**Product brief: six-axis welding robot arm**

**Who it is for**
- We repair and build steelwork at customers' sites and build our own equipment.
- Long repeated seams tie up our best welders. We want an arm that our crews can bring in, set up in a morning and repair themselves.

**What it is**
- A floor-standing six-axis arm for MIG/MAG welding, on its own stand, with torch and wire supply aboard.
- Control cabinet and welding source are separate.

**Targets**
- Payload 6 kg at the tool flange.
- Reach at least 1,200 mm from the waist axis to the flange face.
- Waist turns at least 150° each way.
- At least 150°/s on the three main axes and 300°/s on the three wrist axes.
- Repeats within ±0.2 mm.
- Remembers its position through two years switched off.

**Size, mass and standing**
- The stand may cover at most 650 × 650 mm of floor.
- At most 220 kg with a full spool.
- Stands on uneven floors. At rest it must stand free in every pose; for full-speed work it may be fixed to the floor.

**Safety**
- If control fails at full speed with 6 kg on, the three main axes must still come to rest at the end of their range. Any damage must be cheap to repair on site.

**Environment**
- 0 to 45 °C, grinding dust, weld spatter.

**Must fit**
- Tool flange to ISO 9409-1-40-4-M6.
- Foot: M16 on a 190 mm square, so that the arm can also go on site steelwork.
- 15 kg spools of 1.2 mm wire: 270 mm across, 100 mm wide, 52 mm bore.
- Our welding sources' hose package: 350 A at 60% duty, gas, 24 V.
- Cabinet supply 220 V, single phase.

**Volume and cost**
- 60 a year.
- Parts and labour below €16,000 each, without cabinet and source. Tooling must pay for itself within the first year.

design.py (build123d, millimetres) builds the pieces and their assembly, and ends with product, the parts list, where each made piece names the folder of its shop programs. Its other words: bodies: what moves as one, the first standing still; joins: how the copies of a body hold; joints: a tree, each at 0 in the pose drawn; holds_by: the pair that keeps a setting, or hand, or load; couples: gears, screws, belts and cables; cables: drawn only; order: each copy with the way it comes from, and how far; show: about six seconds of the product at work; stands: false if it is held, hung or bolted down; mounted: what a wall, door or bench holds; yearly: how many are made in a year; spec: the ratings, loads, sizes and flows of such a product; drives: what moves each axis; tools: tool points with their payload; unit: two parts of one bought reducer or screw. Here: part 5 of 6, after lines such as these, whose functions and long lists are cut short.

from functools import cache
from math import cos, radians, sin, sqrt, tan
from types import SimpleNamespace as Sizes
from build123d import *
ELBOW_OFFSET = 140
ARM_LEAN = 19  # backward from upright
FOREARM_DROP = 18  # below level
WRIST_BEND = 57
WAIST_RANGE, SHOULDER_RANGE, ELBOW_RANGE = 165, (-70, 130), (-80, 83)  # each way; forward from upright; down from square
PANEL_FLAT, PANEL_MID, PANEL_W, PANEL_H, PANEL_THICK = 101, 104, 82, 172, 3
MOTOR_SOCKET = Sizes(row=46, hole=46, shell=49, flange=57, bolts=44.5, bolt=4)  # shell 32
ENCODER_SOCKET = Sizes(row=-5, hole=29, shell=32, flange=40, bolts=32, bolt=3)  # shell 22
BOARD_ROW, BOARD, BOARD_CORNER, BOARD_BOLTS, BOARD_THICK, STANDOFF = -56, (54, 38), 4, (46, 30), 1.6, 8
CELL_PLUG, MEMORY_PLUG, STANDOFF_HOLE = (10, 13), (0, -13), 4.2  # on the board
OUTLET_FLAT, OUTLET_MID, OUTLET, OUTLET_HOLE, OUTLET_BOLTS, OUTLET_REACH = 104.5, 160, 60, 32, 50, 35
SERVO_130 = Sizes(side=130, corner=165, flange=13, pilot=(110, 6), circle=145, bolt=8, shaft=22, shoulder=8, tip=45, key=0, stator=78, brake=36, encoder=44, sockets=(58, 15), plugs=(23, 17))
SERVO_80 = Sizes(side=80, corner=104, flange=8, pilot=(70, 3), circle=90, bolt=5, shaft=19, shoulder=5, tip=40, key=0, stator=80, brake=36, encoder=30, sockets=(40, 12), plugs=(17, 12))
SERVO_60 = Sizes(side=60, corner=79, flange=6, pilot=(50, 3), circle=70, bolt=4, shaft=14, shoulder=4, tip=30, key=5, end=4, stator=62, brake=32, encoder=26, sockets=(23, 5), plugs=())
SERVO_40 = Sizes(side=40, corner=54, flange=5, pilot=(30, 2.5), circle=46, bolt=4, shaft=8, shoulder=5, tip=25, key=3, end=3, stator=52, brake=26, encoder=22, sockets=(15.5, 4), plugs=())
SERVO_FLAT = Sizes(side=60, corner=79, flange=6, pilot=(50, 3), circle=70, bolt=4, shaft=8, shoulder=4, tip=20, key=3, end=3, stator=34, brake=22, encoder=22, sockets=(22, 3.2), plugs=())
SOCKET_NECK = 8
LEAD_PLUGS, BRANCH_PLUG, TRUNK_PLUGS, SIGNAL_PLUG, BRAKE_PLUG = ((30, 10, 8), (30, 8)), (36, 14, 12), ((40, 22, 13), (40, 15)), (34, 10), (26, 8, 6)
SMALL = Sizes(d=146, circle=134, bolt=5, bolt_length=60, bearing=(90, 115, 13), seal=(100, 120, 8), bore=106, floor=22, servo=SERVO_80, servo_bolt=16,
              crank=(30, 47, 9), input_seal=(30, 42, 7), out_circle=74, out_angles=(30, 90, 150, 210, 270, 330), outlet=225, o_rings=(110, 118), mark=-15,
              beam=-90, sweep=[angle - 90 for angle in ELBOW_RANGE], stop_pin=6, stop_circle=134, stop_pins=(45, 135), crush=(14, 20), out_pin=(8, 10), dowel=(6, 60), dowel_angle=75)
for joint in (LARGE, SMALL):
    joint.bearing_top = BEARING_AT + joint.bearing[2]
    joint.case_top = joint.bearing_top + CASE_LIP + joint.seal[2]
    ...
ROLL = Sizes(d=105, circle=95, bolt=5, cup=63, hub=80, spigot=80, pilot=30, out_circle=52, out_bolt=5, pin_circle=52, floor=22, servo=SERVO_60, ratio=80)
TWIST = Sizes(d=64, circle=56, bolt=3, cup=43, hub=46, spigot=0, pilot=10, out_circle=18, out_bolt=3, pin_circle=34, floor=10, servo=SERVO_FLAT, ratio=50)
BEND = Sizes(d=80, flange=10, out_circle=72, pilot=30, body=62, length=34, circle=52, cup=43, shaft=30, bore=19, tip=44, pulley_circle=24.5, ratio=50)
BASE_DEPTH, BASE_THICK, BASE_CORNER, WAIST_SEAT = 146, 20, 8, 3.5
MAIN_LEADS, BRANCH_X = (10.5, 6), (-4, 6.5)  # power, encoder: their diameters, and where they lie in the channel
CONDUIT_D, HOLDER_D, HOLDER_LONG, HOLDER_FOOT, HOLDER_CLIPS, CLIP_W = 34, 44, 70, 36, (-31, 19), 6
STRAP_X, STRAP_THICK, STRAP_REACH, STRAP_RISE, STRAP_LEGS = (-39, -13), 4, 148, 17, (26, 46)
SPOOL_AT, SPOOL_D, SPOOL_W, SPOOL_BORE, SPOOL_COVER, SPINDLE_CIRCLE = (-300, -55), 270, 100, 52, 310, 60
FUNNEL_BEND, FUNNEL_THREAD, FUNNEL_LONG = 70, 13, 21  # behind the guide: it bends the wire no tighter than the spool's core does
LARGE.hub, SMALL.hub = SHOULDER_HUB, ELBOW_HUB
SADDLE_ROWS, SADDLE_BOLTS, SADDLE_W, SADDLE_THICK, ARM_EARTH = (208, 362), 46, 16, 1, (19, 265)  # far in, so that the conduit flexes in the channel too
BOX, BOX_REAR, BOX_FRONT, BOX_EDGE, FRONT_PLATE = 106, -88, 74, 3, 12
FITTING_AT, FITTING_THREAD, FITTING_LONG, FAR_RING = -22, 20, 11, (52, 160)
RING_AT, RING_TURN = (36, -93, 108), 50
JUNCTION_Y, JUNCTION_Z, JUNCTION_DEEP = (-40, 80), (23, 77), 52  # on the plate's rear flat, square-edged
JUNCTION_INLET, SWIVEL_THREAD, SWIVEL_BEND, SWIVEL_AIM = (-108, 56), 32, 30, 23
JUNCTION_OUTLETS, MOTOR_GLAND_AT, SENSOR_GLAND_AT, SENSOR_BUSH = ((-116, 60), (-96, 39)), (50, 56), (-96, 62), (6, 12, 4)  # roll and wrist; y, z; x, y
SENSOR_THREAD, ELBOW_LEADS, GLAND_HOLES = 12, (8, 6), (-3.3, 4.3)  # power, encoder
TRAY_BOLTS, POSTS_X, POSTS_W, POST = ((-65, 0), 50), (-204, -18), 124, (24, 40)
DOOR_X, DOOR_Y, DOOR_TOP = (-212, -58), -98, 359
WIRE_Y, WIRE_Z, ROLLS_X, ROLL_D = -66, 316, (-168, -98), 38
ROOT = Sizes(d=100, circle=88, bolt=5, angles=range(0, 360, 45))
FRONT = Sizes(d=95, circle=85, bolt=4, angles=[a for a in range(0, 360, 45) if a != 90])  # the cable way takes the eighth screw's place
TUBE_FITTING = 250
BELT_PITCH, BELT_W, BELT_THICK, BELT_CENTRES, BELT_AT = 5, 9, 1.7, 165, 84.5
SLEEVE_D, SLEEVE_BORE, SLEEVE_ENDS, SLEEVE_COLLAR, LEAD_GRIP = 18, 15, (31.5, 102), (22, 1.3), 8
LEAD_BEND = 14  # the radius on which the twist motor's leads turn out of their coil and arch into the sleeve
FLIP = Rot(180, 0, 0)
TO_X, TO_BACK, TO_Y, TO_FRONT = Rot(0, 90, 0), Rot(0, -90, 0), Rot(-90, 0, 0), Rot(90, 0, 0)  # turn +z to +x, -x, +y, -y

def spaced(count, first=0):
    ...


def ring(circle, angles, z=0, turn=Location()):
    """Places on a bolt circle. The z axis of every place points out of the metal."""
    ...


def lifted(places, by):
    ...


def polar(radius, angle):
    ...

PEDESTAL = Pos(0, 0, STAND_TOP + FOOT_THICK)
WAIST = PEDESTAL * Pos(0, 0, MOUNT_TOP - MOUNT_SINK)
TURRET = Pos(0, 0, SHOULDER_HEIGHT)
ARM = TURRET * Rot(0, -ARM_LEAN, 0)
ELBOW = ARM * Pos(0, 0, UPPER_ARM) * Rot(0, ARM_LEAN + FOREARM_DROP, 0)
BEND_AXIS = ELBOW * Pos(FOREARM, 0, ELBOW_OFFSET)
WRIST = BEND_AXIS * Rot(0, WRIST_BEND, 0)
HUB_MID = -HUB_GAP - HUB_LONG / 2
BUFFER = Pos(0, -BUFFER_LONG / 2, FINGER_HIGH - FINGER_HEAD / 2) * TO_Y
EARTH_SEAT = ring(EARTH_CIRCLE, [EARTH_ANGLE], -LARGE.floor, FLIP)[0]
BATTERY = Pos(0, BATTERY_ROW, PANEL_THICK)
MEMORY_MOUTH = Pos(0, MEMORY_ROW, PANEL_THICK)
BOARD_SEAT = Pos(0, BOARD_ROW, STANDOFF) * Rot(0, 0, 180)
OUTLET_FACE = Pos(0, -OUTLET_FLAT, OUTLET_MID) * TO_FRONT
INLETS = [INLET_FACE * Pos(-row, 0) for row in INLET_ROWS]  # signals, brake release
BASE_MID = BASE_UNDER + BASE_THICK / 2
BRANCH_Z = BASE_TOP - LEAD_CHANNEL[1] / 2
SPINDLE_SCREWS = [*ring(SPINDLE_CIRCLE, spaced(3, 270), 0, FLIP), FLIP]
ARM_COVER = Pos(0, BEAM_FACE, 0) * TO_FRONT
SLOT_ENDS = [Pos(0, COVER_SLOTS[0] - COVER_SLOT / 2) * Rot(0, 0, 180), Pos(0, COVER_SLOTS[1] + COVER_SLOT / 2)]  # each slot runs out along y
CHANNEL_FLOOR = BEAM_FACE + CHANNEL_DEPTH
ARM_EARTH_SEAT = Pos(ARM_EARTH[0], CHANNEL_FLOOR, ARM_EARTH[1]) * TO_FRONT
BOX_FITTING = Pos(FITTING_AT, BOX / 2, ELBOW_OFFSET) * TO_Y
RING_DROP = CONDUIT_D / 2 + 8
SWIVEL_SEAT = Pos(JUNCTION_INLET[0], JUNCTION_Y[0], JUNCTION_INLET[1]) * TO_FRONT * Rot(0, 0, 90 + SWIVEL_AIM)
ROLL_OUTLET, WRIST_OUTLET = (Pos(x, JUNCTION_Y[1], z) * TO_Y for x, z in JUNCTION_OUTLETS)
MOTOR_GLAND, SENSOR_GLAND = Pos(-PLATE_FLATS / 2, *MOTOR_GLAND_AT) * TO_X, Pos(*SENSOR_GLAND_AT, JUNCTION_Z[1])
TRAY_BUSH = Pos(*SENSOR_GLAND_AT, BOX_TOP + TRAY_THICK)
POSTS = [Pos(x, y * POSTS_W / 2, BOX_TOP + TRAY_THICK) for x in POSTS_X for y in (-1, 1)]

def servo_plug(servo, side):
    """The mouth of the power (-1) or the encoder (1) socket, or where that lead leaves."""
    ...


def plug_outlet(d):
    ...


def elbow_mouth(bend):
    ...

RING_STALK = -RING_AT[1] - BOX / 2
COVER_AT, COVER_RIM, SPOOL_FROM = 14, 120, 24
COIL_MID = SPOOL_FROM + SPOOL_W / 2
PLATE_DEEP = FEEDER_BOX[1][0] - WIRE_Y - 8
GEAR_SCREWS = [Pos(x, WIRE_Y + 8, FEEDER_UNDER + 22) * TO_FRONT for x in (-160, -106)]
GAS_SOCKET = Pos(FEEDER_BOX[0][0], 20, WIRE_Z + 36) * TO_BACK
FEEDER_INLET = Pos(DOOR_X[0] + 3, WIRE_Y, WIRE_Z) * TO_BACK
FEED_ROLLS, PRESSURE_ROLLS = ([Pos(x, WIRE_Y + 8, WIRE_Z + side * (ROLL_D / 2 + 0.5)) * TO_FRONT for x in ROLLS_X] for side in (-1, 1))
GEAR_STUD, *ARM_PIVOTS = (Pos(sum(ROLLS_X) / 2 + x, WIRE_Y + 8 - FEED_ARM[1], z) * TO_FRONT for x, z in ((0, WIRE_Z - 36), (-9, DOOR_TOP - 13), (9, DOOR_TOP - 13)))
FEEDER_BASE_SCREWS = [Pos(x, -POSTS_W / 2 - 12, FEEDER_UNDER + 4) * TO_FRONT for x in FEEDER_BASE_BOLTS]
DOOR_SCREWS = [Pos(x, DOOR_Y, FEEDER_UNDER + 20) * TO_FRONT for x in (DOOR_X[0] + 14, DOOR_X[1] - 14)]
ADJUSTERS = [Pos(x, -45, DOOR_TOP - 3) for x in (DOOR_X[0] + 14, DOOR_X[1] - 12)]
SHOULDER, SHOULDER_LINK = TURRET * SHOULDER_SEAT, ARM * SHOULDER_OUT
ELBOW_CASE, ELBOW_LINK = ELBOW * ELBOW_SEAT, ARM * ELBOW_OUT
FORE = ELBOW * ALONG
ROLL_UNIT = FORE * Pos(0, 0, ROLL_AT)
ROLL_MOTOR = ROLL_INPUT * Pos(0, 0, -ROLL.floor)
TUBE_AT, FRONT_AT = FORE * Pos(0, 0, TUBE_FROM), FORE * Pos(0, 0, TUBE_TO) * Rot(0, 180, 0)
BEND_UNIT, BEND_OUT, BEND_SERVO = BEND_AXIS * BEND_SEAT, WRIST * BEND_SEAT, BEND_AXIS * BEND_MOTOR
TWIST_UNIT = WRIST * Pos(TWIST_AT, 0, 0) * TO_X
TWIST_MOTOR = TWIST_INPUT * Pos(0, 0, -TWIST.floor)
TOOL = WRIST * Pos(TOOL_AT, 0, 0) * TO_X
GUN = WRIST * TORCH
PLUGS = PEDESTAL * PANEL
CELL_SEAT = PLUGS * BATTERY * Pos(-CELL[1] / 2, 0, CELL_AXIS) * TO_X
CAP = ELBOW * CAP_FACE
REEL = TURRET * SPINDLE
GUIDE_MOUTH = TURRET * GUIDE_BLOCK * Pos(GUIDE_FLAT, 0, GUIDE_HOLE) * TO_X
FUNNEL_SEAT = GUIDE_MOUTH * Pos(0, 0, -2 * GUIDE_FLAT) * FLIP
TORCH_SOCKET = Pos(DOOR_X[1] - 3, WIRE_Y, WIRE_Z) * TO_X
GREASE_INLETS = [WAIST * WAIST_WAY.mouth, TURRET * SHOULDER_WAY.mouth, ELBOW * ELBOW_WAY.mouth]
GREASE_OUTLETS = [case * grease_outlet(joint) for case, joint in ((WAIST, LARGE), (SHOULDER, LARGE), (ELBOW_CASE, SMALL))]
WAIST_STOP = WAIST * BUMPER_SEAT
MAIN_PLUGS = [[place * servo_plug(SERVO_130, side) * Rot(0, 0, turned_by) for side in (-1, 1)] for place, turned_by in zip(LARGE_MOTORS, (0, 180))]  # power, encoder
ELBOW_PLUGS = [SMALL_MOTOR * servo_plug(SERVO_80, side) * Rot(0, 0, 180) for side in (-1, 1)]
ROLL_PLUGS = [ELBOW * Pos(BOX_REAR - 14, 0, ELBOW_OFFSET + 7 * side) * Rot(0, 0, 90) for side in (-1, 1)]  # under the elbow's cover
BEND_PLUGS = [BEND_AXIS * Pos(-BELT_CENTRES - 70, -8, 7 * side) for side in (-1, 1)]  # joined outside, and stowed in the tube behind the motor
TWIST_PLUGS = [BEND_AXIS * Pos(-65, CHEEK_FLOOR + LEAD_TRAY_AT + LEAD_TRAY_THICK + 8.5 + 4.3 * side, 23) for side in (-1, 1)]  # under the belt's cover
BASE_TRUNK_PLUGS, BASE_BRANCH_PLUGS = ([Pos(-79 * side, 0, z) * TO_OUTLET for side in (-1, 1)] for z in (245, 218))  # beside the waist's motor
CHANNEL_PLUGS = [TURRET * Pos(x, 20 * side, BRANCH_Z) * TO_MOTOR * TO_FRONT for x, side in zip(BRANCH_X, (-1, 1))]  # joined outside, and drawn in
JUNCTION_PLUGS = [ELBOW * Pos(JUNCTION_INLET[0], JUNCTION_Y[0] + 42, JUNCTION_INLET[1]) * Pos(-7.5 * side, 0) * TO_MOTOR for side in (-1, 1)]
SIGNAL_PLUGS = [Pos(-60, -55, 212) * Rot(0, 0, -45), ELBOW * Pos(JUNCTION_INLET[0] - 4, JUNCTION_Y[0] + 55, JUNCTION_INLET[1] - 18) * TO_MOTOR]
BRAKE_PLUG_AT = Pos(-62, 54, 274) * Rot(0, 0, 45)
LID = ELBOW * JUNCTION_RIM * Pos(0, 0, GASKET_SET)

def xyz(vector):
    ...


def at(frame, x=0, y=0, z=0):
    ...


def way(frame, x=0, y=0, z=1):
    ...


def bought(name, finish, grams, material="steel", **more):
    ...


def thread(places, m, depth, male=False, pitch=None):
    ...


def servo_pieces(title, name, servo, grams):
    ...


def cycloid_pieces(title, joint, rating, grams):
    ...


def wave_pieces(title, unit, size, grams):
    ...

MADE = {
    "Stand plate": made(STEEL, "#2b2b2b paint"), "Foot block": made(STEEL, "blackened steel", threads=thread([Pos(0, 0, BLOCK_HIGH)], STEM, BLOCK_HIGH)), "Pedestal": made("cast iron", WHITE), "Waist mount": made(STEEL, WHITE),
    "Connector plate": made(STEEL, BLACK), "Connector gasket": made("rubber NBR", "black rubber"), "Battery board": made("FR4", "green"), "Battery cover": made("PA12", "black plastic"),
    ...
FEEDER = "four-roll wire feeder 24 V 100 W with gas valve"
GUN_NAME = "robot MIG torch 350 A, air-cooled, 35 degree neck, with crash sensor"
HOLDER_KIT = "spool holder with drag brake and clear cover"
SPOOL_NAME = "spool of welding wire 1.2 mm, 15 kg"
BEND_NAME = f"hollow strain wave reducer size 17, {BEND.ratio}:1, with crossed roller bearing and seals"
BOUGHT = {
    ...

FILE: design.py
    **cycloid_pieces("Small", SMALL, "rated 245 N m, peak 612 N m", (1750, 520, 430, 860, 160, 23)),
    # The roll unit has the large bearing: it bears 240 N m of tilt, and forearm and payload ask 77 at rest and 190 in the fastest move
    **wave_pieces("Roll", ROLL, 25, (480, 350, 130, 360)), **wave_pieces("Twist", TWIST, 17, (140, 130, 60, 120)),
    "Bend circular spline": bought(BEND_NAME, "blackened steel", 280, threads=thread(ring(BEND.circle, spaced(8, 22.5), BEND.length), 4, 8)), "Bend flexspline": bought(BEND_NAME, "blackened steel", 330),
    "Bend wave generator": bought(BEND_NAME, "steel", 150, threads=thread(ring(BEND.pulley_circle, spaced(4, 45), BEND.tip), 3, 7)),
    **servo_pieces("Main motor", "AC servo motor 130, 220 V 1.5 kW 4.8 N m 3000 rpm, 24 V brake 10 N m, 17-bit absolute encoder, shaft with tang", SERVO_130, 7800),
    **servo_pieces("Elbow motor", "AC servo motor 80, 220 V 750 W 2.4 N m 3000 rpm, 24 V brake 3.2 N m, 17-bit absolute encoder, shaft with tang", SERVO_80, 3000),
    **servo_pieces("Roll motor", "AC servo motor 60, 220 V 200 W 0.64 N m 3000 rpm, 24 V brake 1.3 N m, 17-bit absolute encoder, with leads and shaft oil seal", SERVO_60, 1300),
    **servo_pieces("Bend motor", "AC servo motor 40, 220 V 100 W 0.32 N m 3000 rpm, 24 V brake 0.35 N m, 17-bit absolute encoder, with leads", SERVO_40, 600),
    **servo_pieces("Twist motor", "flat AC servo motor 60, 220 V 100 W 0.32 N m 3000 rpm, 24 V brake 0.39 N m, 17-bit absolute encoder, with leads and shaft oil seal", SERVO_FLAT, 750),
    "Timing belt": bought("toothed belt HTD 430-5M-9", "black rubber", 15, "rubber"),
    "Spool spindle": bought(HOLDER_KIT, "zinc steel", 750, threads=thread(SPINDLE_SCREWS, 8, 12.5)), "Spool cover": bought(HOLDER_KIT, "clear", 400, "PC"), "Spool lid": bought("clear lid for the spool cover", "clear", 330, "PC"),
    "Spool hub": bought(HOLDER_KIT, "black plastic", 190, "PA6", threads=thread([Pos(0, 0, SPOOL_FROM + SPOOL_W + 12)], 48, 14, True, 3)),
    "Spool nut": bought("spool nut M48x3", "black plastic", 35, "PA6", threads=thread([Pos(0, 0, 12)], 48, 12, False, 3)),
    "Spool": bought(SPOOL_NAME, "#26262a plastic", 800, "PS"), "Wire coil": bought(SPOOL_NAME, "copper", 15000),
    "Conduit coupling": bought("wire conduit coupling M12", "black plastic", 60, "brass", threads=thread([Location()], 12, 15, True)),
    "Guide coupling": bought("wire conduit coupling M12, long thread", "black plastic", 70, "brass", threads=thread([Location()], 12, 16, True)),
    "Wire funnel": bought("wire inlet funnel M12, hardened and polished", "blackened steel", 50, threads=thread([Location()], 12, FUNNEL_THREAD, True)),
    "Guide block screw": {"bought": "ISO4017 M10x30", "finish": "zinc steel"}, "Guide block washer": {"bought": "ISO7089 M10", "finish": "zinc steel"},
    "Feeder insulator": bought("stand-off insulator 24x40, M6", "#d5dfc0 plastic", 35, "phenolic laminate", threads=thread([FLIP], 6, 12) + thread([Pos(0, 0, POST[1] + 6)], 6, 6, True)),
    "Feeder case": bought(FEEDER, "#242426 paint", 2600, threads=thread([post * Pos(0, 0, POST[1]) * FLIP for post in POSTS], 6, 8) + thread([GAS_SOCKET], 10, 10, pitch=1) + thread(FEEDER_BASE_SCREWS, 3, 8)),
    "Pressure roll": bought(FEEDER, "steel", 140, threads=thread([Location()], 8, 10, True)), "Feeder stud": bought(FEEDER, "steel", 5, threads=thread([Location()], 6, 8, True)),
    "Feeder base screw": {"bought": "ISO4762 M3x6", "finish": "zinc steel"},
    "Feeder motor": bought(FEEDER, "steel", 2200, threads=thread(lifted(GEAR_SCREWS, -PLATE_DEEP - 2), 5, 13)),
    "Feed plate": bought(FEEDER, "#55565c paint", 900, "aluminium", threads=thread([FEEDER_INLET], 12, 15) + thread(FEED_ROLLS + PRESSURE_ROLLS + ADJUSTERS, 8, 12)
                         + thread([GEAR_STUD, *ARM_PIVOTS], 6, 10) + thread(lifted(DOOR_SCREWS, -4), 4, 10)),
    "Feed roll": bought("geared feed roll 38 for 1.2 mm wire, on its stud", "steel", 150, threads=thread([Location()], 8, 10, True)),
    "Pressure adjuster": bought("sprung pressure adjuster, M8", "black plastic", 50, threads=thread([Location()], 8, 10, True)),
    "Feeder door": bought("clear guard for the feed rolls", "clear", 150, "PC"), "Torch socket": bought(FEEDER, "brass", 260, "brass"), "Feeder gas inlet": bought("gas hose nipple M10x1", "brass", 20, "brass", threads=thread([Location()], 10, 8, True, 1)),
    "Torch shank": bought(GUN_NAME, "brass", 300, "brass"), "Crash sensor": bought(GUN_NAME, "aluminium", 150, "aluminium"), "Sensor boot": bought(GUN_NAME, "black plastic", 80),
    "Shank sleeve": bought(GUN_NAME, "#c8b878 plastic", 6, "phenolic laminate"), "Neck nut": bought(GUN_NAME, "brass", 160, "brass"),
    "Swan neck": bought(GUN_NAME, "black plastic", 160, "copper"), "Contact tip": bought(GUN_NAME, "brass", 70, "brass"), "Gas nozzle": bought(GUN_NAME, "chrome", 60, "copper"),
}


def one(*names):
    return [f"{name}-1" for name in names]


def some(name, count, lot=1):
    """The first, second, ... lot of so many copies."""
    return [f"{name}-{k + 1}" for k in range((lot - 1) * count, lot * count)]


def motor(title, lot=1, parts=("stator", "brake", "encoder")):
    return [f"{title} {part}-{lot}" for part in parts]


def reducer_fixed(size, lot):
    return [*(f"{size} {part}-{lot}" for part in ("pin ring", "outer shim", "bearing outer ring", "floor O-ring", "case O-ring", "reducer case", "case dowel", "output seal", "input seal")), some(f"{size} crank outer ring", 2, lot)[0]]


def reducer_output(size, lot):
    return [f"{size} carrier-{lot}", f"{size} inner shim-{lot}", f"{size} bearing inner ring-{lot}", *some(f"{size} cycloid disc", 2, lot), some(f"{size} crank outer ring", 2, lot)[1]]


def reducer_input(size, title, lot, axis):
    return [f"{size} eccentric-{lot}", *some(f"{size} crank inner ring", 2, lot), f"Oldham disc-{axis}", f"{title} motor rotor-{lot}"]


WAIST_CASE_SCREWS, SHOULDER_CASE_SCREWS, ELBOW_CASE_SCREWS = some("Large case screw", 12), some("Large case screw", 21)[12:], some("Small case screw", 9)
FEEDER_UNIT = [*one("Feeder case", "Feeder motor", "Feed plate", "Torch socket"), *some("Pressure roll", 2), *some("Feeder stud", 3)]
FEEDER_PARTS = [*FEEDER_UNIT, *one("Feeder door", "Feeder gas inlet"), *some("Feed plate screw", 2), *some("Door screw", 2), *some("Feed roll", 2), *some("Feeder base screw", 2), *some("Pressure adjuster", 2)]
GUN_PARTS = one("Torch shank", "Shank sleeve", "Crash sensor", "Sensor boot", "Neck nut", "Swan neck", "Contact tip", "Gas nozzle")
IN_PEDESTAL = [*one("Trunk plug", "Encoder trunk plug", "Branch plug", "Signal plug", "Brake release plug"), "Encoder lead plug-5"]
IN_CHANNEL, IN_JUNCTION = ["Branch plug-2", "Encoder lead plug-4"], ["Trunk plug-2", "Encoder trunk plug-2", "Signal plug-2"]
AT_ROLL, AT_BEND, AT_TWIST = ([f"Lead plug-{k}", f"Encoder lead plug-{k}"] for k in (1, 2, 3))
BODIES = {
    "base": one("Stand plate", "Pedestal"),
    "waist rotor": reducer_input("Large", "Main", 1, 1),
    "turret": [*reducer_output("Large", 1), *reducer_fixed("Large", 2), *motor("Main motor", 2), *some("Main motor screw", 4, 2), "Grease nipple-2", "Grease plug-2",
               *SHOULDER_CASE_SCREWS, "Shoulder stop plate-1", *some("Shoulder stop pin", 2), *some("Shoulder stop screw", 3), "Main motor plug-2", "Main encoder plug-2", *some("Waist flange dowel", 2),
               *one("Turret", "Turret base", "Waist flange", "Turret dowel", "Conduit bracket", "Conduit holder", "Holder nut", "Spool bracket", "Spool spindle", "Spool cover", "Spool lid", "Guide strap", "Guide block",
                    "Guide block screw", "Guide block washer", "Guide coupling", "Wire funnel"), *some("Lead grommet", 2), *some("Hose clip", 2), *IN_CHANNEL,
               *some("Waist flange screw", 6), *some("Turret screw", 8), *some("Upright screw", 8), *some("Upright dowel", 2),
               *some("Conduit bracket screw", 2), *some("Spool bracket screw", 4), *some("Spindle screw", 4), *some("Guide strap screw", 3)],
    "spool": one("Spool hub", "Spool", "Wire coil", "Spool nut"),
    "shoulder rotor": reducer_input("Large", "Main", 2, 2),
    "upper arm": [*one("Upper arm", "Arm cover", "Arm sign", "Shoulder flange", "Elbow flange"), *reducer_output("Large", 2), *reducer_output("Small", 1), *some("Flange screw", 4), *some("Arm screw", 12), *some("Arm washer", 12),
                  *some("Arm dowel", 2), "Arm diamond pin-1", *some("Crush block", 2), *some("Elbow crush block", 2),
                  *some("Crush block screw", 4), *some("Conduit saddle", 2), *some("Saddle screw", 4), *some("Edge guard", 2), "Earth screw-2", "Earth screw washer-2", *some("Arm cover screw", 6)],
    "elbow rotor": reducer_input("Small", "Elbow", 1, 3),
    "elbow": [*one("Elbow housing", "Elbow gasket", "Elbow cover", "Cable gland", "Feeder bracket", "Conduit coupling", "Elbow front plate", "Roll motor plate", "Roll circular spline", "Roll output bearing"), *reducer_fixed("Small", 1),
              *motor("Elbow motor"), *motor("Roll motor"), *FEEDER_PARTS, "Grease nipple-3", "Grease plug-3", *some("Elbow motor screw", 4), *some("Elbow cover screw", 4),
              *ELBOW_CASE_SCREWS, "Elbow stop plate-1", *some("Elbow stop pin", 2), *some("Elbow stop screw", 3), *one("Elbow motor plug", "Elbow encoder plug"), *AT_ROLL, *IN_JUNCTION,
              *one("Junction box", "Junction gasket", "Junction lid", "Swivel elbow", "Sensor gland", "Sensor lead bush", "Roll index"), *some("Junction box screw", 2), *some("Junction lid screw", 4),
              *some("Conduit fitting", 4)[1:], *some("Index dowel", 2), *some("Index screw", 2),
              *some("Conduit ring", 2), *some("Feeder bracket screw", 4), *some("Feeder insulator", 4), *some("Insulator screw", 4), *some("Roll motor screw", 4), *some("Roll reducer screw", 8)],
    "roll rotor": one("Roll motor rotor", "Roll wave generator", "Roll shaft washer", "Roll shaft screw"),
    "forearm": [*one("Forearm tube", "Roll flexspline", "Root collar", "Root flange", "Front flange", "Wrist hub", "Wrist cheek", "Motor boot", "Bend motor plate", "Timing belt", "Bend circular spline", "Belt gasket",
                     "Belt cover"), *motor("Bend motor"), "Conduit fitting-1", *some("Collar screw", 8), *some("Root flange screw", 8), *some("Front flange screw", 7), *some("Cheek dowel", 2), *some("Cheek screw", 4),
                *some("Motor plate screw", 4), *some("Bend motor screw", 4), *some("Bend reducer screw", 8), *some("Belt cover screw", 6),
                *some("Clocking pin", 3), *some("Tube key pin", 2), *AT_BEND, *AT_TWIST, "Lead tray-1", *some("Lead tray screw", 2)],
    "bend rotor": one("Bend motor rotor", "Motor pulley", "Wrist shaft washer", "Wrist shaft screw"),
    "bend input": [*one("Bend wave generator", "Reducer pulley"), *some("Pulley screw", 4)],
    "wrist": [*one("Wrist body", "Bend flexspline", "Cable sleeve", "Lead grip", "Flange housing", "Twist circular spline", "Twist output bearing"), *motor("Twist motor"), *some("Wrist body screw", 8),
              *some("Flange housing screw", 4), *some("Twist motor screw", 4), *some("Twist reducer screw", 8)],
    "twist rotor": [*one("Twist motor rotor", "Twist wave generator"), "Wrist shaft washer-2", "Wrist shaft screw-2"],
    "flange": [*one("Tool flange", "Twist flexspline", "Tool dowel", "Torch bracket", "Torch clamp", "Pinch screw"), *GUN_PARTS, *some("Tool flange screw", 8), *some("Torch bracket screw", 4), *some("Torch clamp screw", 2),
               "Clocking pin-4", *some("Clamp dowel", 2)],
}


def put(names, frame, travel=60, side=1):
    """A step in which the copies come along the frame's z axis."""
    return {"put": [names] if isinstance(names, str) else names, "from": way(frame, z=side), "travel": travel}


def sideways(name, frame, travel, aside, side=1):
    """A step in which a copy is brought in from the side, and then goes home along the frame's z axis."""
    return {"put": [name], "path": [[travel * v for v in way(frame, z=side)], [300 * v for v in way(aside)]]}


def flange_screws(name, frame, end):
    return [sideways(screw, frame, 45, frame * Rot(0, 0, angle) * TO_X) for screw, angle in zip(some(name, len(end.angles)), end.angles)]


def group(name, *steps):
    return {"group": name, "steps": list(steps)}


def first(*names):
    return {"put": list(names)}


def whole_motor(title, lot=1):
    return motor(title, lot, ("stator", "rotor", "brake", "encoder"))


def reducer_steps(size, title, lot, frame, axis, case_screws, output_pins):
    """The output's pins are pressed in first, while the carrier stands with its eight drive pins on a ring anvil, so that no force passes discs or bearings.
    The reducer is then built upright on the bench, with its O-rings greased into their grooves and its shims on their pilots.
    The floor bearing is pressed into the link by its outer ring, over the seal. The reducer follows as a whole, and the motor slides in from behind."""
    def part(*names):
        return [f"{size} {name}-{lot}" for name in names]

    floor_bearing, carrier_bearing = ([some(f"{size} crank {side} ring", 2, lot)[k] for side in ("outer", "inner")] for k in (0, 1))
    gear_set = [*part("pin ring", "eccentric", "carrier"), *some(f"{size} cycloid disc", 2, lot), *carrier_bearing]
    return [group(f"{size} gear {lot}", first(*gear_set), put(output_pins, frame), put(part("floor O-ring"), frame, 40, -1), put(part("case O-ring", "inner shim"), frame)),
            group(f"{size} reducer {lot}", first(*part("reducer case")), put(part("output seal"), frame), put(f"Grease plug-{axis}", GREASE_OUTLETS[axis - 1], 30),
                  put(part("bearing inner ring", "bearing outer ring"), frame, 60, -1), put(part("outer shim"), frame, 60, -1), put(f"@{size} gear {lot}", frame, 90, -1)),
            put(part("input seal"), frame, 80), put(floor_bearing, frame, 80), put(f"@{size} reducer {lot}", frame, 90), put(part("case dowel"), frame, 90), put(case_screws, frame, 90),
            put(f"Oldham disc-{axis}", frame, 90, -1), put(whole_motor(f"{title} motor", lot), frame, 120, -1), put(some(f"{title} motor screw", 4, lot), frame, 180, -1)]


def stop_steps(title, frame):
    return [put(some(f"{title} stop pin", 2), frame), put(f"{title} stop plate-1", frame), put(some(f"{title} stop screw", 3), frame, 100)]


def wave_steps(title, frame, washer, screw):
    """The motor goes on its plate, the wave generator on its shaft, and the gear over both."""
    return [put(whole_motor(f"{title} motor"), frame, 60, -1), put(some(f"{title} motor screw", 4), frame, 130, -1), put(f"{title} wave generator-1", frame), put(washer, frame), put(screw, frame),
            put(one(f"{title} circular spline", f"{title} output bearing", f"{title} flexspline"), frame)]


WORLD, BACKWARD = Location(), TO_BACK
ORDER = [
    first("Stand plate-1"), put(some("Foot block", 4), WORLD, 40, -1), put(some("Foot block screw", 16), WORLD, 40, -1),
    *(step for k in range(1, 5) for step in (group(f"foot {k}", first(f"Levelling foot-{k}"), put(f"Foot lock nut-{k}", WORLD)), put(f"@foot {k}", WORLD, 60, -1))),
    put("Pedestal-1", WORLD), put(some("Anchor screw", 4), WORLD, 260),
    put("Conduit elbow-1", OUTLET_FACE), put(some("Conduit elbow screw", 4), OUTLET_FACE), put(one("Signal socket", "Brake release socket"), BACKWARD), put(IN_PEDESTAL, WORLD, 140),
    group("waist", first("Waist mount-1"), put(some("Mount dowel", 2), WORLD, 60, -1), *reducer_steps("Large", "Main", 1, WAIST, 1, WAIST_CASE_SCREWS, some("Waist flange dowel", 2)),
          group("waist flange", first("Waist flange-1"), put("Turret dowel-1", WAIST)), put("@waist flange", WAIST), put(some("Waist flange screw", 6), WAIST),
          put("Earth screw washer-1", WAIST, 30, -1), put("Earth screw-1", WAIST, 30, -1)),
    put("@waist", WORLD, 220), put([*some("Mount washer", 7), "Earth bolt washer-1"], WORLD, 80), put([*some("Mount screw", 7), "Earth bolt-1"], WORLD, 100),
    group("waist stop", first("Waist stop block-1"), put("Waist stop buffer-1", WAIST_STOP * BUFFER, 25)), put("@waist stop", WAIST_STOP * TO_X, 40), put(some("Stop block screw", 2), WORLD),
    put("Grease nipple-1", GREASE_INLETS[0], 40), *({"put": [name], "path": [[0, SOCKET_NECK, 0], [0, 0, 7], [0, 80, 0]]} for name in one("Main motor plug", "Main encoder plug")),
    group("panel", first("Connector plate-1"), put(some("Board standoff", 4), PLUGS, 30, -1), put(one("Motor socket", "Encoder socket", "Memory lead bush"), PLUGS),
          put(some("Motor socket screw", 4) + some("Encoder socket screw", 4), PLUGS), put("Battery board-1", PLUGS), put(some("Board screw", 4), PLUGS)),
    put("Connector gasket-1", PLUGS), put("@panel", PLUGS), put(some("Connector plate screw", 6), PLUGS),
    group("battery", first("Battery cover-1"), put("Encoder cell-1", PLUGS, 60, -1)), put("@battery", PLUGS), put(some("Battery screw", 2), PLUGS, 70),
    group("turret", first("Turret base-1"), put(some("Upright dowel", 2), WORLD), put("Turret-1", WORLD), put(some("Upright screw", 8), WORLD, 60, -1), put("Grease nipple-2", TO_X, 20)),
    put("@turret", WORLD, 80), put(some("Turret screw", 8), WORLD, 240),
    *reducer_steps("Large", "Main", 2, SHOULDER, 2, SHOULDER_CASE_SCREWS, some("Arm dowel", 2)), *stop_steps("Shoulder", SHOULDER), put(["Main motor plug-2", "Main encoder plug-2"], WORLD, 15, -1),
    put("Shoulder flange-1", SHOULDER), put(some("Flange screw", 2), SHOULDER),
    put("Conduit bracket-1", TO_FRONT), *(sideways(screw, TO_FRONT, 20, TO_BACK) for screw in some("Conduit bracket screw", 2)),
    put(IN_CHANNEL, TO_Y, 120), put("Lead grommet-1", TO_FRONT, 30), put("Lead grommet-2", TO_Y, 30),
    group("holder", first("Conduit holder-1"), put("Hose clip-1", WORLD, 20, -1), put("Hose clip-2", WORLD, 30)), put("@holder", TO_FRONT), sideways("Holder nut-1", TO_Y, 7.5, TO_X),
    group("arm", first("Upper arm-1"), put(some("Crush block", 2) + some("Elbow crush block", 2), TO_Y, 30), put(some("Crush block screw", 4), TO_Y, 30)),
    put("@arm", SHOULDER, 40), put(some("Arm washer", 6), SHOULDER), put(some("Arm screw", 6), SHOULDER, 100),
    group("elbow", first("Elbow housing-1"), *reducer_steps("Small", "Elbow", 1, ELBOW_CASE, 3, ELBOW_CASE_SCREWS, "Arm diamond pin-1"), *stop_steps("Elbow", ELBOW_CASE), put("Grease nipple-3", GREASE_INLETS[2], 20),
          put(one("Elbow motor plug", "Elbow encoder plug"), ELBOW_PLUGS[0], 20), put("Elbow flange-1", ELBOW_CASE),
          put(some("Flange screw", 2, 2), ELBOW_CASE), put("Conduit fitting-4", TO_Y), put("Conduit ring-1", TO_FRONT)),
    put("@elbow", TO_Y, 100), put(some("Arm washer", 6, 2), TO_FRONT), put(some("Arm screw", 6, 2), TO_FRONT, 100), put([*some("Conduit saddle", 2), "Earth screw washer-2"], TO_FRONT), put([*some("Saddle screw", 4), "Earth screw-2"], TO_FRONT),
    group("junction", first("Junction box-1"), put(["Conduit fitting-2", "Conduit fitting-3"], TO_Y, 20), put("Cable gland-1", FORE, 20), put("Sensor gland-1", ELBOW, 20)),
    put("@junction", LID, 100), put(some("Junction box screw", 2), LID, 70), put("Swivel elbow-1", TO_FRONT, 20), put(IN_JUNCTION, LID),
    put("Junction gasket-1", LID), put("Junction lid-1", LID), put(some("Junction lid screw", 4), LID, 20),
    group("cover", first("Arm cover-1"), *(put(guard, ARM * ARM_COVER * end * TO_Y, 100) for guard, end in zip(some("Edge guard", 2), SLOT_ENDS))), put("@cover", TO_FRONT, 30), put(some("Arm cover screw", 6), TO_FRONT, 30), put("Arm sign-1", TO_FRONT, 30),
    group("roll drive", first("Roll motor plate-1"), put("Elbow front plate-1", FORE, 40, -1), *wave_steps("Roll", ROLL_UNIT, "Roll shaft washer-1", "Roll shaft screw-1")),
    put("@roll drive", FORE, 160), put(some("Roll reducer screw", 8), FORE), put(AT_ROLL, CAP), put("Elbow gasket-1", CAP), put("Elbow cover-1", CAP), put(some("Elbow cover screw", 4), CAP, 90),
    group("collar", first("Root collar-1"), put("Clocking pin-1", FORE, 20, -1), put("Clocking pin-3", FORE, 20)), put("@collar", FORE), put(some("Collar screw", 8), FORE),
    put(some("Index dowel", 2), TO_Y, 20), put("Roll index-1", TO_Y, 20), put(some("Index screw", 2), TO_Y, 20), put("Conduit ring-2", TO_Y),
    group("hub", first("Wrist hub-1"), put("Clocking pin-2", FORE, 20, -1), put(some("Cheek dowel", 2), TO_Y)),
    group("tube", first("Forearm tube-1"), put(some("Tube key pin", 2), TO_Y, 20), put("Root flange-1", FORE, 70, -1), put("Front flange-1", FORE, 70), put("@hub", FORE),
          *flange_screws("Front flange screw", FRONT_AT, FRONT)),
    put("@tube", FORE), *flange_screws("Root flange screw", TUBE_AT, ROOT), put("Conduit fitting-1", TO_Y), put("Motor boot-1", TO_Y), put("Wrist cheek-1", TO_Y), put(some("Cheek screw", 4), TO_Y),
    group("twist drive", first("Flange housing-1"), *wave_steps("Twist", TWIST_UNIT, "Wrist shaft washer-2", "Wrist shaft screw-2"), put(some("Twist reducer screw", 8), TOOL),
          group("tool flange", first("Tool flange-1"), put("Clocking pin-4", TOOL, 20, -1), put("Tool dowel-1", TOOL)), put("@tool flange", TOOL), put(some("Tool flange screw", 8), TOOL)),
    group("wrist", first("Wrist body-1"), put("Cable sleeve-1", TO_Y, 30), put("@twist drive", TOOL, 110), put(some("Flange housing screw", 4), TOOL),
          put(one("Bend flexspline", "Bend circular spline", "Bend wave generator"), TO_Y, 90), put(some("Wrist body screw", 8), TO_Y)),
    put("@wrist", TO_FRONT, 120), put(some("Bend reducer screw", 8), TO_Y), put("Reducer pulley-1", TO_Y), put(some("Pulley screw", 4), TO_Y),
    group("bend drive", first("Bend motor plate-1"), put(whole_motor("Bend motor"), TO_FRONT), put(some("Bend motor screw", 4), TO_FRONT, 120)),
    *(sideways(name, FORE, 70, TO_Y) for name in AT_BEND), put("@bend drive", TO_Y, 140), put(some("Motor plate screw", 4), TO_Y), put("Timing belt-1", TO_Y), put("Motor pulley-1", TO_Y), put("Wrist shaft washer-1", TO_Y), put("Wrist shaft screw-1", TO_Y),
    put("Lead tray-1", TO_Y), put(some("Lead tray screw", 2), TO_Y), put("Lead grip-1", TO_Y), *(put(name, TO_Y) for name in AT_TWIST),
    put("Belt gasket-1", TO_Y), put("Belt cover-1", TO_Y), put(some("Belt cover screw", 6), TO_Y),
    put("Feeder bracket-1", ELBOW), put([*some("Feeder bracket screw", 4), "Sensor lead bush-1"], ELBOW),
    group("feeder", first(*FEEDER_UNIT), put(some("Feed plate screw", 2), TO_FRONT, 80), put("Feeder gas inlet-1", ELBOW * BACKWARD), put(some("Feed roll", 2) + some("Feeder base screw", 2), TO_FRONT),
          put("Feeder door-1", TO_FRONT, 90), put(some("Door screw", 2), TO_FRONT), put(some("Pressure adjuster", 2), ELBOW),
          put(some("Feeder insulator", 4), ELBOW, 30, -1), put("Conduit coupling-1", ELBOW * BACKWARD)), put("@feeder", ELBOW),
    *(sideways(screw, ELBOW, 20, aside, -1) for screw, aside in zip(some("Insulator screw", 4), (TO_FRONT, TO_Y) * 2)),
    group("clamp", first("Torch clamp-1"), put(some("Clamp dowel", 2), GUN * TO_X, 20)),
    group("torch", first("Torch bracket-1"), put("@clamp", GUN * BACKWARD), put(some("Torch clamp screw", 2), GUN * TO_X, 40), put(GUN_PARTS, GUN, 80), put("Pinch screw-1", GUN * BACKWARD)),
    put("@torch", TOOL, 30), put(some("Torch bracket screw", 4), TOOL, 40),
    group("guide", first("Spool bracket-1"), put("Guide strap-1", TO_Y), put(some("Guide strap screw", 3), TO_Y), put("Guide block-1", TO_Y), put("Guide block washer-1", TO_FRONT), put("Guide block screw-1", TO_FRONT),
          put("Guide coupling-1", GUIDE_MOUTH, 40), put("Wire funnel-1", FUNNEL_SEAT, 20)),
    put("@guide", BACKWARD), put(some("Spool bracket screw", 4), BACKWARD, 40), put(one("Spool spindle", "Spool hub", "Spool cover"), TO_Y, 160), put(some("Spindle screw", 4), TO_FRONT, 40),
    put(one("Spool", "Wire coil"), TO_Y, 140), put("Spool nut-1", TO_Y), put("Spool lid-1", TO_Y),
]


def station(body, frame, x=0, y=0, z=0, along=None):
    return [body, at(frame, x, y, z), along and way(frame, *along)]


def cable(d, *stations, finish="black rubber"):
    """A cable through the stations; where no direction is given, it runs from the station before to the one after."""
    points = [Vector(s[1]) for s in stations]
    chords = [(b - a).normalized() for a, b in zip(points, points[1:])]
    heading = [xyz((chords[max(k - 1, 0)] + chords[min(k, len(chords) - 1)]).normalized()) for k in range(len(points))]
    return {"d": d, "finish": finish, "through": [[body, point, along or free] for (body, point, along), free in zip(stations, heading)]}


def stations(body, frame, *points):
    return [station(body, frame, *point) for point in points]


def into(body, frame):
    return station(body, frame, along=(0, 0, -1))


def plugged(d, size, before, plug, along, after):
    """A lead in two lengths, which an in-line plug of that size joins."""
    near_end, far_end = (station(before[-1][0], plug, end * along * size[0] / 2, along=(along, 0, 0)) for end in (-1, 1))
    return [cable(d, *before, near_end), cable(d, far_end, *after)]


X, Y, Z, BACK_Y, BACK_Z = (1, 0, 0), (0, 1, 0), (0, 0, 1), (0, -1, 0), (0, 0, -1)

HOLDER_Y, HOLDER_Z = -STRAP_REACH - HOLDER_FOOT, BASE_MID
IN_ARM, BARE = CHANNEL_FLOOR - CONDUIT_D / 2, (SADDLE_ROWS[0] + 20, SADDLE_ROWS[1] - 20)  # between the saddles the leads lie bare
OUTLET_MOUTH = 0, -OUTLET_FLAT - OUTLET_REACH, PEDESTAL.position.Z + OUTLET_MID - OUTLET_REACH + 5
SWIVEL_MOUTH = ELBOW * SWIVEL_SEAT * elbow_mouth(SWIVEL_BEND)
ROLL_ENDS = [Vector(seat.position.X, JUNCTION_Y[1] + 22, seat.position.Z) for seat in (ROLL_OUTLET, BOX_FITTING)]  # of a half circle
ROLL_SPAN = ROLL_ENDS[1] - ROLL_ENDS[0]
ROLL_LOOP = Plane(ROLL_ENDS[0] + ROLL_SPAN / 2, x_dir=-ROLL_SPAN, z_dir=Vector(Y).cross(ROLL_SPAN)).location
# The conduits are of soft corrugated polyurethane, and the leads in them of robot grade. They bend to a radius of 57 at the shoulder's forward end, and of about 55 at the elbow.
CONDUITS = [
    cable(CONDUIT_D, *stations("base", WORLD, (*OUTLET_MOUTH, BACK_Z), (0, -139.5, 215, BACK_Z), (-12, -168, 151), (-42, -241, 131), (-70, -337, 178), (-106, -435, 264), (-90, -399, 346), (-18, -226, 305)),  # 790 of it hang free, and the waist's ends ask 575
          *stations("turret", TURRET, (0, HOLDER_Y, HOLDER_Z - 38, Z), (0, HOLDER_Y, HOLDER_Z + 38, Z)),
          *stations("upper arm", ARM, (-5, -169, -8), (1, -140, 37), (1, -111, 85), (0, IN_ARM, 126, Z), (0, IN_ARM, BARE[0], Z))),
    cable(CONDUIT_D, *stations("upper arm", ARM, (0, IN_ARM, BARE[1], Z), (0, IN_ARM, 444, Z), (-2, -114, 484), (-1, -171, 544), (29, -193, 583)),
          *stations("elbow", ELBOW, (38, -182, 69), (52, -136, 100), (*RING_AT, (-cos(radians(RING_TURN)), sin(radians(RING_TURN)), 0)), (7, -74, 104)),
          into("elbow", SWIVEL_MOUTH * Pos(0, 0, 22)), into("elbow", SWIVEL_MOUTH)),
    cable(20, *stations("elbow", ELBOW * WRIST_OUTLET, (0, 0, 8, Z), (0, 0, 22, Z)),
          *stations("elbow", ELBOW, (-85, 153, 55), (-53, 175, 88), (-10, 157, 112), (FAR_RING[0], BOX / 2 + RING_STALK, FAR_RING[1] - RING_DROP), (101, 79, 114), (138, 81, 78)),
          *stations("forearm", ELBOW, (192, 104, 18), (243, 147, 15), (275, 168, 62), (276, 142, 119), (TUBE_FITTING, 62, ELBOW_OFFSET, BACK_Y), (TUBE_FITTING, 44, ELBOW_OFFSET, BACK_Y))),
    cable(20, station("elbow", ELBOW * ROLL_OUTLET, 0, 0, 8, Z), *(station("elbow", ELBOW * ROLL_LOOP * place, along=Y) for place in ring(ROLL_SPAN.length, range(0, 181, 45))),
          into("elbow", ELBOW * BOX_FITTING * Pos(0, 0, 8))),
]
SOCKET_BACKS = [PLUGS * Pos(0, socket.row, PANEL_THICK - 16) for socket in (MOTOR_SOCKET, ENCODER_SOCKET)]
INTO_CONDUIT = [station("base", PEDESTAL * OUTLET_FACE, along=Z), station("base", WORLD, *OUTLET_MOUTH, BACK_Z)]


def motor_leads(side):
    """The power and brake leads (-1) or the encoder pairs (1) of all six motors."""
    k, wrist, apart = side > 0, 4.5, 2.6 * side
    socket, main, trunk, lead_plug = SOCKET_BACKS[k], MAIN_LEADS[k], (13, 12)[k], LEAD_PLUGS[k]
    branch_plug, source = (BRANCH_PLUG, lead_plug)[k], station("base", socket, along=BACK_Z)
    trunk_end, split = (station("elbow", JUNCTION_PLUGS[k], end * TRUNK_PLUGS[k][0] / 2, along=X) for end in (-1, 1))
    tube = [station("forearm", ELBOW, TUBE_FITTING, 44, ELBOW_OFFSET + apart, BACK_Y), station("forearm", ELBOW, TUBE_FITTING, 20, ELBOW_OFFSET + apart, BACK_Y), station("forearm", ELBOW, TUBE_FITTING + 30, -4, ELBOW_OFFSET + apart, X)]
    level = (BEND_AXIS.inverse() * TWIST_PLUGS[k]).position.Y
    coil = [(x, level, z) for x, z in (polar(32 - 1.2 * step, 90 - 45 * step) for step in range(5))]
    hole, crown, middle = side * SERVO_FLAT.sockets[1], SLEEVE_ENDS[1] + LEAD_BEND, -SERVO_FLAT.sockets[1] - LEAD_BEND
    curl = [(x - LEAD_BEND, level + (crown - level) * rise, middle + z) for angle, rise in ((270, 0.2), (225, 0.4), (180, 0.65), (135, 0.9)) for x, z in [polar(hole - middle, angle)]]
    arch = [(x - LEAD_BEND, SLEEVE_ENDS[1] + y, hole, (y, -x, 0)) for x, y in (polar(LEAD_BEND, angle) for angle in (90, 45, 0))]
    return [
        cable(main, source, *stations("base", WORLD, (-30 * side, 76, socket.position.Z - 14), (-62 * side, 54, 180), (-66 * side, 20, 128), (-36 * side, 18, 101), (-15 * side, 46, 100)),
              into("base", MAIN_PLUGS[0][k] * plug_outlet(SERVO_130.plugs[k]))),
        *plugged(trunk, TRUNK_PLUGS[k], [source, station("base", WORLD, -52 * side, 63, (socket.position.Z + 245) / 2)], BASE_TRUNK_PLUGS[k], 1, [station("base", WORLD, -54 * side, -60, 262), *INTO_CONDUIT]),
        *plugged(main, branch_plug, [source, station("base", WORLD, -52 * side, 63, (socket.position.Z + 218) / 2)], BASE_BRANCH_PLUGS[k], 1, [station("base", WORLD, -50 * side, -64, 240), *INTO_CONDUIT]),
        *plugged(main, branch_plug, [station("turret", TURRET, BRANCH_X[k], HOLDER_Y, BRANCH_Z, Y)], CHANNEL_PLUGS[k], 1,
                 [station("turret", TURRET, BRANCH_X[k], BASE_DEPTH / 2, BRANCH_Z, Y), into("turret", MAIN_PLUGS[1][k] * plug_outlet(SERVO_130.plugs[k]))]),
        cable(trunk, *stations("upper arm", ARM, *((7 * side, IN_ARM, z, Z) for z in BARE))),
        cable(trunk, into("elbow", SWIVEL_MOUTH * Pos(0, 6.5 * side)), station("elbow", ELBOW, JUNCTION_INLET[0] - 6.5 * side, JUNCTION_Y[0] - 5, JUNCTION_INLET[1], Y), trunk_end),
        cable(ELBOW_LEADS[k], split, *stations("elbow", ELBOW * MOTOR_GLAND, *((GLAND_HOLES[k], 0, z, Z) for z in (-2, 23))), into("elbow", ELBOW_PLUGS[k] * plug_outlet(SERVO_80.plugs[k]))),
        *(cable(wrist, split, *stations("elbow", ELBOW * outlet, (-apart, aside, -FITTING_LONG, Z), (-apart, aside, 8, Z))) for outlet, aside in ((ROLL_OUTLET, 0), (WRIST_OUTLET, -2.6), (WRIST_OUTLET, 2.6))),
        *plugged(wrist, lead_plug, [*stations("elbow", ELBOW, (FITTING_AT, BOX / 2 + 8, ELBOW_OFFSET + apart, BACK_Y), (FITTING_AT - 2, BOX / 2 - FITTING_LONG, ELBOW_OFFSET + apart), (FITTING_AT - 20, 34, ELBOW_OFFSET + 2 * apart),
                                              (-86, 30, ELBOW_OFFSET + 7 * side))],
                 ROLL_PLUGS[k], -1, [*stations("elbow", ELBOW, (-86, -32, ELBOW_OFFSET + 7 * side), (-50, -38, ELBOW_OFFSET + 2 * apart)), into("elbow", ROLL_MOTOR * servo_plug(SERVO_60, side))]),
        *plugged(wrist, lead_plug, tube, BEND_PLUGS[k], 1, [into("forearm", BEND_SERVO * servo_plug(SERVO_40, side))]),
        *plugged(wrist, lead_plug, [*tube, *stations("forearm", BEND_AXIS, (-BELT_CENTRES - 40, 0, 24 * side, X), (-BELT_CENTRES + 30, 0, 24 * side, X), (HUB_MID - 18, 2, apart, X), (HUB_MID, 22, apart, Y), (HUB_MID, 94, apart, Y),
                                          (HUB_MID - 14, level + 2, apart / 2), (HUB_MID - 32, level + 1, 11))],
                 TWIST_PLUGS[k], 1, [*stations("forearm", BEND_AXIS, *coil), *stations("wrist", WRIST, *curl, *arch), into("wrist", TWIST_MOTOR * servo_plug(SERVO_FLAT, side))]),
    ]


BOARD_TOP = PLUGS * BOARD_SEAT * Pos(0, 0, BOARD_THICK)
EARTH = "#9acd32 plastic"
HARNESS = [
    *motor_leads(-1), *motor_leads(1),
    *(cable(1.4, station("base", CELL_SEAT, 0, side, 0, BACK_Z), station("base", PLUGS * BATTERY, -26.8, side - 10, 22), station("base", BOARD_TOP, CELL_PLUG[0] + side, CELL_PLUG[1], 6, BACK_Z), finish=colour)
      for side, colour in ((1, "red plastic"), (-1, "black plastic"))),
    cable(3.8, station("base", BOARD_TOP, *MEMORY_PLUG, 6, Z), station("base", PLUGS * MEMORY_MOUTH, 0, -4, 18), into("base", PLUGS * MEMORY_MOUTH * Pos(0, 0, 4)), into("base", PLUGS * MEMORY_MOUTH * Pos(0, 0, -14)),
          station("base", SOCKET_BACKS[1], 0, -14, -11), station("base", SOCKET_BACKS[1], along=Z)),
    cable(3.5, station("base", SOCKET_BACKS[0], along=BACK_Z), *stations("base", WORLD, (-10, 76, 276)), station("base", WAIST * EARTH_SEAT, 4, 0, 2), finish=EARTH),
    cable(3.5, station("upper arm", ARM, 9, IN_ARM + 9, BARE[0], Z), station("upper arm", ARM * ARM_EARTH_SEAT, 0, -5, 2), finish=EARTH),
    *plugged(5, SIGNAL_PLUG, [station("base", PEDESTAL * INLETS[0], 0, 0, -17, BACK_Z), station("base", WORLD, -73, -20, 226)], SIGNAL_PLUGS[0], 1, [station("base", WORLD, -18, -78, 240), *INTO_CONDUIT]),
    *plugged(5, BRAKE_PLUG, [station("base", PEDESTAL * INLETS[1], 0, 0, -17, BACK_Z), station("base", WORLD, -76, 20, 273)], BRAKE_PLUG_AT, 1, [station("base", WORLD, -22, 72, 268), station("base", SOCKET_BACKS[0], along=Z)]),
    *plugged(5, SIGNAL_PLUG, [into("elbow", SWIVEL_MOUTH * Pos(-10, 0)), station("elbow", ELBOW, JUNCTION_INLET[0], JUNCTION_Y[0] + 4, JUNCTION_INLET[1] - 10, Y)], SIGNAL_PLUGS[1], 1,
             [station("elbow", ELBOW * SENSOR_GLAND, 0, 0, -6, Z)]),
    cable(SENSOR_BUSH[0], station("elbow", ELBOW * SENSOR_GLAND, 0, 0, -6, Z), station("elbow", ELBOW * TRAY_BUSH, 0, 0, 2, Z),  # in a spatter sleeve, to the crash sensor's lead in the torch cable
          *stations("elbow", ELBOW, (-76, 48, 222, (10, -7, 0)), (-30, 14, 220), (6, -32, 220), (22, -44, 238), (24, -52, 272), (22, -56, 302))),
]
WELDING = [
    cable(1.2, station("turret", REEL * Rot(0, 0, 130), SPOOL_D / 2 - 5, 0, COIL_MID, Y),
          *(station("turret", FUNNEL_SEAT * Pos(0, -FUNNEL_BEND, -FUNNEL_THREAD) * Rot(angle, 0, 0), 0, FUNNEL_BEND, 0, BACK_Z) for angle in (45, 0)), station("turret", GUIDE_MOUTH, 0, 0, 20, Z), finish="copper"),
    *(cable(d, *stations("turret", GUIDE_MOUTH, (0, 0, start, Z), (0, 0, end, Z))) for d, start, end in ((24, 50, 110), (19, 110, 210))),  # the conduit's stepped rubber boot
    # The wire's conduit has 1800 free between its boots, for the whole range of shoulder and elbow
    cable(14, station("turret", GUIDE_MOUTH, 0, 0, 210, Z), *stations("turret", WORLD, (-415, 60, 845), (-425, 145, 915), (-485, 615, 1000)), *stations("elbow", WORLD, (-535, 680, 1140), (-555, 595, 1280), (-555, 185, 1355), (-510, -15, 1425)),
          station("elbow", ELBOW, -320, WIRE_Y, 300, (4, 0, 1))),
    cable(24, *stations("elbow", ELBOW, (-320, WIRE_Y, 300), (DOOR_X[0] - 47, WIRE_Y, WIRE_Z, X))),
    cable(36, station("elbow", ELBOW * TORCH_SOCKET, 0, 0, 42, Z), *stations("elbow", ELBOW, (82, -66, 317), (204, -60, 310)), *stations("forearm", ELBOW, (349, -50, 317), (504, -38, 328), (625, -25, 296)),
          *stations("flange", ELBOW, (743, -10, 222), (817, -3, 142)), station("flange", GUN, 0, 0, -42, Z)),
    cable(8, *stations("flange", GUN, (-20, 0, -66), (-32, 0, 0), (-42, 6, 58), (-34, 4, 66), (-26, 0, 50, X))),
]

product = {
    "name": "Six-axis welding robot arm",
    "yearly": 60,
    "pieces": {**{name: {"folder": name.lower().replace(" ", "_"), **piece} for name, piece in MADE.items()}, **BOUGHT},
    "bodies": BODIES,
    "joins": [
        *([standoff, "Connector plate-1", "press"] for standoff in some("Board standoff", 4)),
        *([f"{size} bearing inner ring-{lot}", f"{size} carrier-{lot}", "press"] for size, lot in (("Large", 1), ("Large", 2), ("Small", 1))),
        *([f"{size} output seal-{lot}", f"{size} reducer case-{lot}", "press"] for size, lot in (("Large", 1), ("Large", 2), ("Small", 1))),
        ["Large input seal-1", "Waist mount-1", "press"], ["Large input seal-2", "Turret-1", "press"], ["Small input seal-1", "Elbow housing-1", "press"],
        ["Large crank outer ring-1", "Waist mount-1", "press"], ["Large crank outer ring-3", "Turret-1", "press"], ["Small crank outer ring-1", "Elbow housing-1", "press"],
        *([pin, "Large reducer case-2", "press"] for pin in some("Shoulder stop pin", 2)), *([pin, "Small reducer case-1", "press"] for pin in some("Elbow stop pin", 2)),
        ["Waist stop buffer-1", "Waist stop block-1", "press"], *([pin, "Waist mount-1", "press"] for pin in some("Mount dowel", 2)),
        ["Large case dowel-1", "Waist mount-1", "press"], ["Large case dowel-2", "Turret-1", "press"], *([pin, "Elbow housing-1", "press"] for pin in ["Small case dowel-1", *some("Index dowel", 2)]),
        *([grommet, "Turret base-1", "snap"] for grommet in some("Lead grommet", 2)), ["Sensor lead bush-1", "Feeder bracket-1", "press"], ["Memory lead bush-1", "Connector plate-1", "press"], ["Lead grip-1", "Cable sleeve-1", "press"],
        *([pin, f"{piece}-1", "press"] for pin, piece in zip(some("Clocking pin", 4), ("Root collar", "Wrist hub", "Root collar", "Tool flange"))),
        *([pin, "Forearm tube-1", "press"] for pin in some("Tube key pin", 2)), *([pin, "Torch clamp-1", "press"] for pin in some("Clamp dowel", 2)), *([guard, "Arm cover-1", "clamp"] for guard in some("Edge guard", 2)),
        *([pin, "Large carrier-1", "press"] for pin in some("Waist flange dowel", 2)), *([pin, "Large carrier-2", "press"] for pin in some("Arm dowel", 2)), ["Arm diamond pin-1", "Small carrier-1", "press"],
        *([pin, "Wrist hub-1", "press"] for pin in some("Cheek dowel", 2)), *([pin, "Turret base-1", "press"] for pin in some("Upright dowel", 2)),
        ["Turret dowel-1", "Waist flange-1", "press"],
        ["Tool dowel-1", "Tool flange-1", "press"],  # an m6 pin in the standard's H7 hole: a light push fit that the bracket shuts in
        ["Root flange-1", "Forearm tube-1", "press"], ["Front flange-1", "Forearm tube-1", "press"], ["Cable sleeve-1", "Wrist body-1", "press"],
        ["Arm sign-1", "Arm cover-1", "glue"],
        ["Motor boot-1", "Forearm tube-1", "glue"],  # polyurethane sealant, which also closes its gap to the cheek
        *([clip, "Conduit holder-1", "clamp"] for clip in some("Hose clip", 2)), ["Shank sleeve-1", "Torch clamp-1", "clamp"], ["Spool lid-1", "Spool cover-1", "snap"], ["Encoder cell-1", "Battery cover-1", "snap"],
    ],
    # The ranges are the controller's. Waist, shoulder and elbow meet a stop that yields, one degree further on; the wrist's axes have none.
    # The conduit behind the elbow box, which would meet the upper arm, sets the elbow's upper end, and the wrist hub sets the bend's.
    # The controller couples two pairs of limits:
    #   the shoulder's lean back from upright and the elbow's lift above square add up to 105 degrees at most (shoulder + elbow >= -123 below), so the feeder stays 25 off the wire guide;
    #   with the waist between 90 and 165, the shoulder goes no further forward than 112 degrees (131 below), and the arm stays over the waist's stop block.
    # Within these ranges the wrist and torch can still reach the pedestal, the stand and the floor: the controller's zones keep them off.
    # Roll and twist have the bare arm's ranges: with the torch on, the program must keep its cable from winding up
    "joints": [
        {"name": "waist", "type": "hinge", "on": "base", "moves": "turret", "at": at(WAIST), "axis": Z, "range": [-WAIST_RANGE, WAIST_RANGE]},
        {"name": "shoulder", "type": "hinge", "on": "turret", "moves": "upper arm", "at": at(TURRET), "axis": Y, "range": [end + ARM_LEAN for end in SHOULDER_RANGE]},
        {"name": "elbow", "type": "hinge", "on": "upper arm", "moves": "elbow", "at": at(ELBOW), "axis": Y, "range": [end - ARM_LEAN - FOREARM_DROP for end in ELBOW_RANGE]},
        {"name": "roll", "type": "hinge", "on": "elbow", "moves": "forearm", "at": at(ROLL_UNIT), "axis": way(FORE), "range": [-180, 180]},
        {"name": "bend", "type": "hinge", "on": "forearm", "moves": "wrist", "at": at(WRIST), "axis": Y, "range": [-110 - WRIST_BEND, 110 - WRIST_BEND]},
        {"name": "twist", "type": "hinge", "on": "wrist", "moves": "flange", "at": at(TOOL), "axis": way(TOOL), "range": [-360, 360]},
        {"name": "waist rotor", "type": "hinge", "on": "base", "moves": "waist rotor", "at": at(WAIST), "axis": Z},
        {"name": "shoulder rotor", "type": "hinge", "on": "turret", "moves": "shoulder rotor", "at": at(TURRET), "axis": Y},
        {"name": "elbow rotor", "type": "hinge", "on": "elbow", "moves": "elbow rotor", "at": at(ELBOW), "axis": Y},
        {"name": "roll rotor", "type": "hinge", "on": "elbow", "moves": "roll rotor", "at": at(ROLL_MOTOR), "axis": way(FORE)},
        {"name": "bend input", "type": "hinge", "on": "forearm", "moves": "bend input", "at": at(BEND_UNIT), "axis": Y},
        {"name": "bend rotor", "type": "hinge", "on": "forearm", "moves": "bend rotor", "at": at(BEND_SERVO), "axis": Y},
        {"name": "twist rotor", "type": "hinge", "on": "wrist", "moves": "twist rotor", "at": at(TWIST_MOTOR), "axis": way(TOOL)},
        {"name": "spool", "type": "hinge", "on": "turret", "moves": "spool", "at": at(REEL), "axis": Y, "holds_by": one("Spool hub", "Spool spindle")},
    ],
